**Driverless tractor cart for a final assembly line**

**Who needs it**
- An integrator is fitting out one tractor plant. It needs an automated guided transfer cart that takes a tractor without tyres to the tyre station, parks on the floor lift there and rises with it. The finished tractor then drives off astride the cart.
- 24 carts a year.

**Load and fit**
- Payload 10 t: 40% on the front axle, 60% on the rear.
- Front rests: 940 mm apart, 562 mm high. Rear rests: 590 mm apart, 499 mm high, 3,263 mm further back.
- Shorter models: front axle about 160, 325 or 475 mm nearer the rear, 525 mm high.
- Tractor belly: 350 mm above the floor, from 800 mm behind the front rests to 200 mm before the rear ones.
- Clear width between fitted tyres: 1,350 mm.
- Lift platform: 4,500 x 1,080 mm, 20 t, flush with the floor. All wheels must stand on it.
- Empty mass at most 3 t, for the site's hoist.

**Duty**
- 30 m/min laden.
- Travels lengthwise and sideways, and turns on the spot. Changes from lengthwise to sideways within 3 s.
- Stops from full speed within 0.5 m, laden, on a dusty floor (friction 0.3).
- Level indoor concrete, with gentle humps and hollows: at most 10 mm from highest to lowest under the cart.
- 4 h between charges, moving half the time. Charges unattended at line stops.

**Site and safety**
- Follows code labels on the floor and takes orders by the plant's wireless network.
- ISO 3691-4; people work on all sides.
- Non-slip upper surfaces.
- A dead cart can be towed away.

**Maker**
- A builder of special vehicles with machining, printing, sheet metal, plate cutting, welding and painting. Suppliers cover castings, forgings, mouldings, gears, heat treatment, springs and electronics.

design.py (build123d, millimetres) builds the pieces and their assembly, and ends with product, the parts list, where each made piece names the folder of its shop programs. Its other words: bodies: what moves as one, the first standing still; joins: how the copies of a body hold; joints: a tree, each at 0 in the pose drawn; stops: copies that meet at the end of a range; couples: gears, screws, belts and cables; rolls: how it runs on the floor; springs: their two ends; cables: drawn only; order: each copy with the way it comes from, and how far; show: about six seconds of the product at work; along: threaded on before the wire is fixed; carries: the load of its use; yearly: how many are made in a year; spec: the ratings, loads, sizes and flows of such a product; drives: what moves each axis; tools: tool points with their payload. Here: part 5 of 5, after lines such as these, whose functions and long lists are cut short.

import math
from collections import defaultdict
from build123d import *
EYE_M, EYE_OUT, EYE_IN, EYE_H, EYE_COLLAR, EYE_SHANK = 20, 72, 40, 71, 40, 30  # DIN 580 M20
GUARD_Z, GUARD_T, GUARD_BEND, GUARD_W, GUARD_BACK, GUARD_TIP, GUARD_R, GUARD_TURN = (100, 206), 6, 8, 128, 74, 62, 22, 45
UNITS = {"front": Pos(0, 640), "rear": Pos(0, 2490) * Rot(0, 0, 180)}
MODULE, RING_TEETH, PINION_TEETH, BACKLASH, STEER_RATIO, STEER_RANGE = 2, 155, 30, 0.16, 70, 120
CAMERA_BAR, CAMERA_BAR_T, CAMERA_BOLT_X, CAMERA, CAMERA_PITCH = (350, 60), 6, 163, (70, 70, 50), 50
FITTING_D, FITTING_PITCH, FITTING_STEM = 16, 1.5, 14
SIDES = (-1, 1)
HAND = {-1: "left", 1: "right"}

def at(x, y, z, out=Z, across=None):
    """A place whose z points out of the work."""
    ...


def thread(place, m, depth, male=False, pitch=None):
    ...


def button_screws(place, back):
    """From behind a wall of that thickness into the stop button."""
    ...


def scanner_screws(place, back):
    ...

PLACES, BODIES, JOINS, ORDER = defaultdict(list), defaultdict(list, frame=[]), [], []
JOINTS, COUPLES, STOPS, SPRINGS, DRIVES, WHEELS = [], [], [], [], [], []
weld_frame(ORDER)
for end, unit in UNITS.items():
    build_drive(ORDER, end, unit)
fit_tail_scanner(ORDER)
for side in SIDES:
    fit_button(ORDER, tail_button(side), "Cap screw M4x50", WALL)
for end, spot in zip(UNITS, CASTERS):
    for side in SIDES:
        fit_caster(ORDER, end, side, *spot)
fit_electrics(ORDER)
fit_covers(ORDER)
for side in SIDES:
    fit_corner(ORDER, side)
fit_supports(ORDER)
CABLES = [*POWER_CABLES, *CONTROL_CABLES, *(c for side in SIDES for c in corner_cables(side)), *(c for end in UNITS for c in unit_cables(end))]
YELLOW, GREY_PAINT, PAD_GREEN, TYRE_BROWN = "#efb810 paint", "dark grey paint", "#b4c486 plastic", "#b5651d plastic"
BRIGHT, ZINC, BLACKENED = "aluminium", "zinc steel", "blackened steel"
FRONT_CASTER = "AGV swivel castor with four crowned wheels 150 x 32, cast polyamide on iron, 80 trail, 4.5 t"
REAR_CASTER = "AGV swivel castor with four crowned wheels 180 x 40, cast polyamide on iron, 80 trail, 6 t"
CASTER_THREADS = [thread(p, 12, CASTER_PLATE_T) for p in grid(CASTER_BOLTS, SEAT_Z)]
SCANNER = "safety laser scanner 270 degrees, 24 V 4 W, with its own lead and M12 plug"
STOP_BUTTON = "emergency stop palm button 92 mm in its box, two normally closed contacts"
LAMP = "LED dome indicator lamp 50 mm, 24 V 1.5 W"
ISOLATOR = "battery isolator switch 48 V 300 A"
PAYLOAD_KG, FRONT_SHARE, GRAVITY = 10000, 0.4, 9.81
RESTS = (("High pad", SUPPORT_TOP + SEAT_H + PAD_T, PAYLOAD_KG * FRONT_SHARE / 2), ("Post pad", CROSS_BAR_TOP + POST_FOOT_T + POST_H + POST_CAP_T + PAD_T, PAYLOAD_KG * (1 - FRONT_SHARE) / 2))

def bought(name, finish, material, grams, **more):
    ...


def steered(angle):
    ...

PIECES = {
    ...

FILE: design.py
    "Lock nut M16": {"bought": "ISO7040 M16"},
    "Cable lug": bought("angled cable lug 16 mm2, M6", "copper", "copper", 9),
    "Contact washer": bought("conical spring washer DIN 6796 M6", ZINC, "spring steel", 1.4),
    "Front caster plate": bought(FRONT_CASTER, ZINC, "steel", 6900, threads=CASTER_THREADS),
    "Front caster fork": bought(FRONT_CASTER, ZINC, "steel", 7200),
    "Front caster wheel": bought(FRONT_CASTER, GREY_PAINT, "cast iron", 2100),
    "Front caster tread": bought(FRONT_CASTER, "#e6dfc8 plastic", "PA6", 230),
    "Rear caster plate": bought(REAR_CASTER, ZINC, "steel", 6900, threads=CASTER_THREADS),
    "Rear caster fork": bought(REAR_CASTER, ZINC, "steel", 7200),
    "Rear caster wheel": bought(REAR_CASTER, GREY_PAINT, "cast iron", 4200),
    "Rear caster tread": bought(REAR_CASTER, "#e6dfc8 plastic", "PA6", 350),
    "Lifting eye": bought("lifting eye bolt DIN 580 M20", ZINC, "steel", 450, threads=[thread(Pos(), EYE_M, EYE_SHANK, True)]),
    "Scanner housing": bought(SCANNER, "#f2c21a paint", "aluminium", 520, threads=[thread(p, 5, 12) for p in scanner_screws(Pos(), -GUARD_T)]),
    "Scanner optics": bought(SCANNER, "black plastic", "PC", 230),
    "Stop button base": bought(STOP_BUTTON, "black plastic", "ABS", 170, threads=[thread(p, 4, 12) for p in button_screws(Pos(), 0)]),
    "Stop button cover": bought(STOP_BUTTON, "#f2c21a plastic", "ABS", 90),
    "Stop button mushroom": bought(STOP_BUTTON, "#b8101a plastic", "ABS", 70),
    "Lamp base": bought(LAMP, "black plastic", "PC", 25, threads=[thread(Pos(), FITTING_D, FITTING_STEM, True, FITTING_PITCH)]),
    "Lamp dome": bought(LAMP, "#c8c8d2 plastic", "PC", 20),
    "Cover grommet": bought("cable grommet 22 x 16 for 3 mm sheet", "black rubber", "rubber", 3),
    "Post grommet": bought("cable grommet 22 x 16 for 4 mm wall", "black rubber", "rubber", 3),
    "Lead sleeve": bought("flanged cable sleeve 10 x 7, 40 long", "black rubber", "rubber", 3),
    "Cable clip": bought("rubber-lined P-clip for a 12 mm bundle, 15 wide, for M6", ZINC, "steel", 10),
    "Edge trim": bought("grommet strip for 3 mm sheet, 330 long", "black rubber", "rubber", 7),
    "Clinch nut M4": {"bought": "CLINCH M4"},
    "Clinch nut M5": {"bought": "CLINCH M5"},
    "Standoff": {"bought": "STANDOFF M3x10"},
    "Vehicle controller": bought("AGV vehicle controller 24 V 15 W with gyro, CAN and Ethernet", "#3a3f46 paint", "aluminium", 1100),
    "Safety controller": bought("safety controller 24 V 8 W, two-channel inputs and outputs", "#f2c21a plastic", "ABS", 650),
    "Converter": bought("DC-DC converter 48 V to 24 V 240 W", BRIGHT, "aluminium", 600),
    "Wireless client": bought("industrial WLAN client 24 V 4 W", "#2c5a8c paint", "aluminium", 200),
    "Horn": bought("warning sounder 24 V 2 W", "black plastic", "ABS", 90),
    "Travel drive": bought("servo drive 48 V, 75 A rated, 150 A peak, 24 V logic, CAN, safe torque off", "black paint", "aluminium", 1400),
    "Steering drive": bought("servo drive 48 V, 25 A rated, 60 A peak, 24 V logic, CAN, safe torque off", "black paint", "aluminium", 700),
    "Bus block": bought("two-pole power distribution block 250 A with branch fuses and precharge", "grey plastic", "PA6", 650),
    "Contactor": bought("DC contactor 250 A, coil 24 V 2 W, mirror contact", "black plastic", "PA6", 430),
    "Main fuse": bought("ANL fuse 200 A 80 V in its holder", "black plastic", "PA6", 190),
    "Brake module": bought("safe brake module PL e, 24 V, two 2 A outputs switched on both poles, with read-back, varistors and a release input", "#f2c21a plastic", "ABS", 260),
    "Isolator": bought(ISOLATOR, "black plastic", "PA6", 330),
    "Isolator knob": bought(ISOLATOR, "#b8101a plastic", "PA6", 30),
    "Battery": bought("LiFePO4 battery pack 48 V 150 Ah in a steel case, with protection, thermistors, enable input and CAN", "#2c5a8c paint", "steel", 76000),
    "Code camera": bought("floor code reading camera 24 V 6 W with ring light", "#3a3f46 paint", "aluminium", 260, threads=[thread(at(a * CAMERA_PITCH / 2, 0, 0), 5, 12) for a in SIDES]),
    "Pendant socket": bought("panel socket M16, 12 poles, with cap", "nickel", "brass", 40, threads=[thread(Pos(), FITTING_D, FITTING_STEM, True, FITTING_PITCH)]),
    "Antenna": bought("WLAN puck antenna, M16 stud", "black plastic", "ABS", 70, threads=[thread(Pos(), FITTING_D, FITTING_STEM, True, FITTING_PITCH)]),
    "Reset button": bought("panel push button M16, 24 V, normally open", "#2a5fc0 plastic", "PA6", 15, threads=[thread(Pos(), FITTING_D, FITTING_STEM, True, FITTING_PITCH)]),
    "Key switch": bought("key switch M16, 24 V: off, run, and sprung release", "nickel", "brass", 45, threads=[thread(Pos(), FITTING_D, FITTING_STEM, True, FITTING_PITCH)]),
    "Rescue socket": bought("panel socket M16, 2 poles, 24 V 5 A, with cap", "nickel", "brass", 35, threads=[thread(Pos(), FITTING_D, FITTING_STEM, True, FITTING_PITCH)]),
    "Scanner socket": bought("panel socket M12, 8 poles, with M16 stem", "nickel", "brass", 25, threads=[thread(Pos(), FITTING_D, FITTING_STEM, True, FITTING_PITCH)]),
    "Fitting nut": bought("gland lock nut M16 x 1.5", "nickel", "brass", 5, threads=[thread(at(0, 0, 4), FITTING_D, 4, pitch=FITTING_PITCH)]),
    "Black screw M5x16": {"bought": "ISO4762 M5x16", "finish": "blackened steel"},
    "Black screw M8x12": {"bought": "ISO4762 M8x12", "finish": "blackened steel"},
    "Black screw M8x25": {"bought": "ISO4762 M8x25", "finish": "blackened steel"},
    "Black screw M10x25": {"bought": "ISO4762 M10x25", "finish": "blackened steel"},
    "Button screw M4x10": {"bought": "ISO7380 M4x10", "finish": "zinc steel"},
    "Button screw M5x10": {"bought": "ISO7380 M5x10", "finish": "zinc steel"},
    "Button screw M6x12": {"bought": "ISO7380 M6x12", "finish": "zinc steel"},
    "Cap screw M3x6": {"bought": "ISO4762 M3x6", "finish": "zinc steel"},
    "Cap screw M4x12": {"bought": "ISO4762 M4x12", "finish": "zinc steel"},
    "Cap screw M4x50": {"bought": "ISO4762 M4x50", "finish": "zinc steel"},
    "Cap screw M5x10": {"bought": "ISO4762 M5x10", "finish": "zinc steel"},
    "Cap screw M5x12": {"bought": "ISO4762 M5x12", "finish": "zinc steel"},
    "Cap screw M5x16": {"bought": "ISO4762 M5x16", "finish": "zinc steel"},
    "Cap screw M5x55": {"bought": "ISO4762 M5x55", "finish": "zinc steel"},
    "Cap screw M6x12": {"bought": "ISO4762 M6x12", "finish": "zinc steel"},
    "Cap screw M6x16": {"bought": "ISO4762 M6x16", "finish": "zinc steel"},
    "Cap screw M6x20": {"bought": "ISO4762 M6x20", "finish": "zinc steel"},
    "Cap screw M6x25": {"bought": "ISO4762 M6x25", "finish": "zinc steel"},
    "Cap screw M8x20": {"bought": "ISO4762 M8x20", "finish": "zinc steel"},
    "Cap screw M8x25": {"bought": "ISO4762 M8x25", "finish": "zinc steel"},
    "Cap screw M8x40": {"bought": "ISO4762 M8x40", "finish": "zinc steel"},
    "Cap screw M10x25": {"bought": "ISO4762 M10x25", "finish": "zinc steel"},
    "Cap screw M10x50": {"bought": "ISO4762 M10x50", "finish": "zinc steel"},
    "Cap screw M12x30": {"bought": "ISO4762 M12x30", "finish": "zinc steel"},
    "Cap screw M12x80": {"bought": "ISO4762 M12x80", "finish": "zinc steel"},
    "Set screw M5x8": {"bought": "ISO4026 M5x8", "finish": "zinc steel"},
    "Sunk screw M4x30": {"bought": "ISO10642 M4x30", "finish": "zinc steel"},
    "Sunk screw M5x20": {"bought": "ISO10642 M5x20", "finish": "zinc steel"},
    "Sunk screw M5x35": {"bought": "ISO10642 M5x35", "finish": "zinc steel"},
    "Sunk screw M6x20": {"bought": "ISO10642 M6x20", "finish": "zinc steel"},
    "Sunk screw M6x35": {"bought": "ISO10642 M6x35", "finish": "zinc steel"},
    "Sunk screw M10x40": {"bought": "ISO10642 M10x40", "finish": "zinc steel"},
    "Sunk screw M12x45": {"bought": "ISO10642 M12x45", "finish": "blackened steel"},
    "Sunk screw M12x60": {"bought": "ISO10642 M12x60", "finish": "blackened steel"},
    "Sunk screw M12x80": {"bought": "ISO10642 M12x80", "finish": "blackened steel"},
}

product = {
    "name": "Automated guided transfer cart for tractors",
    "yearly": 24,
    "pieces": PIECES,
    "bodies": dict(BODIES),
    "joins": JOINS,
    "joints": JOINTS,
    "stops": STOPS,
    "couples": COUPLES,
    "springs": SPRINGS,
    "drives": DRIVES,
    "rolls": {"along": [0, -1, 0], "wheels": WHEELS},
    "tools": [{"on": f"{pad}-{k + 1}", "at": [place.position.X, place.position.Y, z], "payload_kg": kg} for pad, z, kg in RESTS for k, place in enumerate(PLACES[pad])],
    "carries": [{"on": [f"{pad}-1", f"{pad}-2"], "newtons": 2 * kg * GRAVITY} for pad, _, kg in RESTS],
    # 48 V traction rail, 162 A rated and 200 A peak: battery, 200 A fuse, service isolator, two contactors in series and bus block on 50 mm2 cable; minus from battery to bus block.
    #   Each travel drive: two 16 mm2 singles (8 mm) from the bus block; its motor (61 A, 68 A peak): three orange 16 mm2 singles.
    #   Each steering drive: 2 x 4 mm2 (10 mm) from the bus block; its motor (20 A, 29 A peak): the orange 4 x 4 mm2 cable (12 mm).
    #   Each encoder: its motor's drive, by a green cable. The four limit switches: the steering drives' inputs, by grey cables.
    # 48 V charging, 50 A: the two contacts on the left main beam go by their lugs to the battery's own fused charge port, which is dead until the charger answers.
    # 48 V auxiliary rail, 6 A: from the isolator through a fuse in the bus block to the converter. The key switch on the tail turns the battery on and off at its enable input.
    # 24 V rail, 10 A, from the converter: vehicle controller, safety controller, wireless client and interface board, by grey two-core cables.
    #   The interface board's three outputs: both lamps and the horn. The camera and the pendant socket: vehicle controller. The antenna: wireless client.
    #   The purple cable takes CAN and 24 V from the vehicle controller through the four drives to the battery, so the drives stay awake with the contactors open.
    # Brakes, 0.8 A each: the brake module, by a black cable each. The safety controller feeds it, commands it in two channels and reads it back; it breaks both poles, and varistors set the brakes in 30 ms.
    #   A dead cart is towed with 24 V plugged into the rescue socket and the key held at release, which feeds the module's release input.
    # Scanners (three, each in two channels to the safety controller): the warning field slows the cart; the protective field stops it on its motors, then drops torque and brakes;
    #   it goes on by itself two seconds after the field has cleared.
    # Stop buttons (four, each in two channels): the safety controller drops both contactors, the drives' safe torque off inputs and the brakes,
    #   until the reset button on the tail's end is pressed.
    "cables": CABLES,
    "order": ORDER,
    "show": [{"move": {"roll": 1200}, "seconds": 2},
             {"move": steered(STEER_RANGE), "seconds": 1},
             {"move": steered(-STEER_RANGE), "seconds": 1.6},
             {"move": steered(0), "seconds": 1},
             {"move": {"roll": 900, **{f"{end} {hand} caster swivel": 180 for end in UNITS for hand in HAND.values()}}, "seconds": 0.8},
             {"move": {"roll": 0}, "seconds": 1.4}],
    "spec": {"grams": 2500000, "size": [1212, 4106, 600], "volts": 48, "watts": 6500},
}
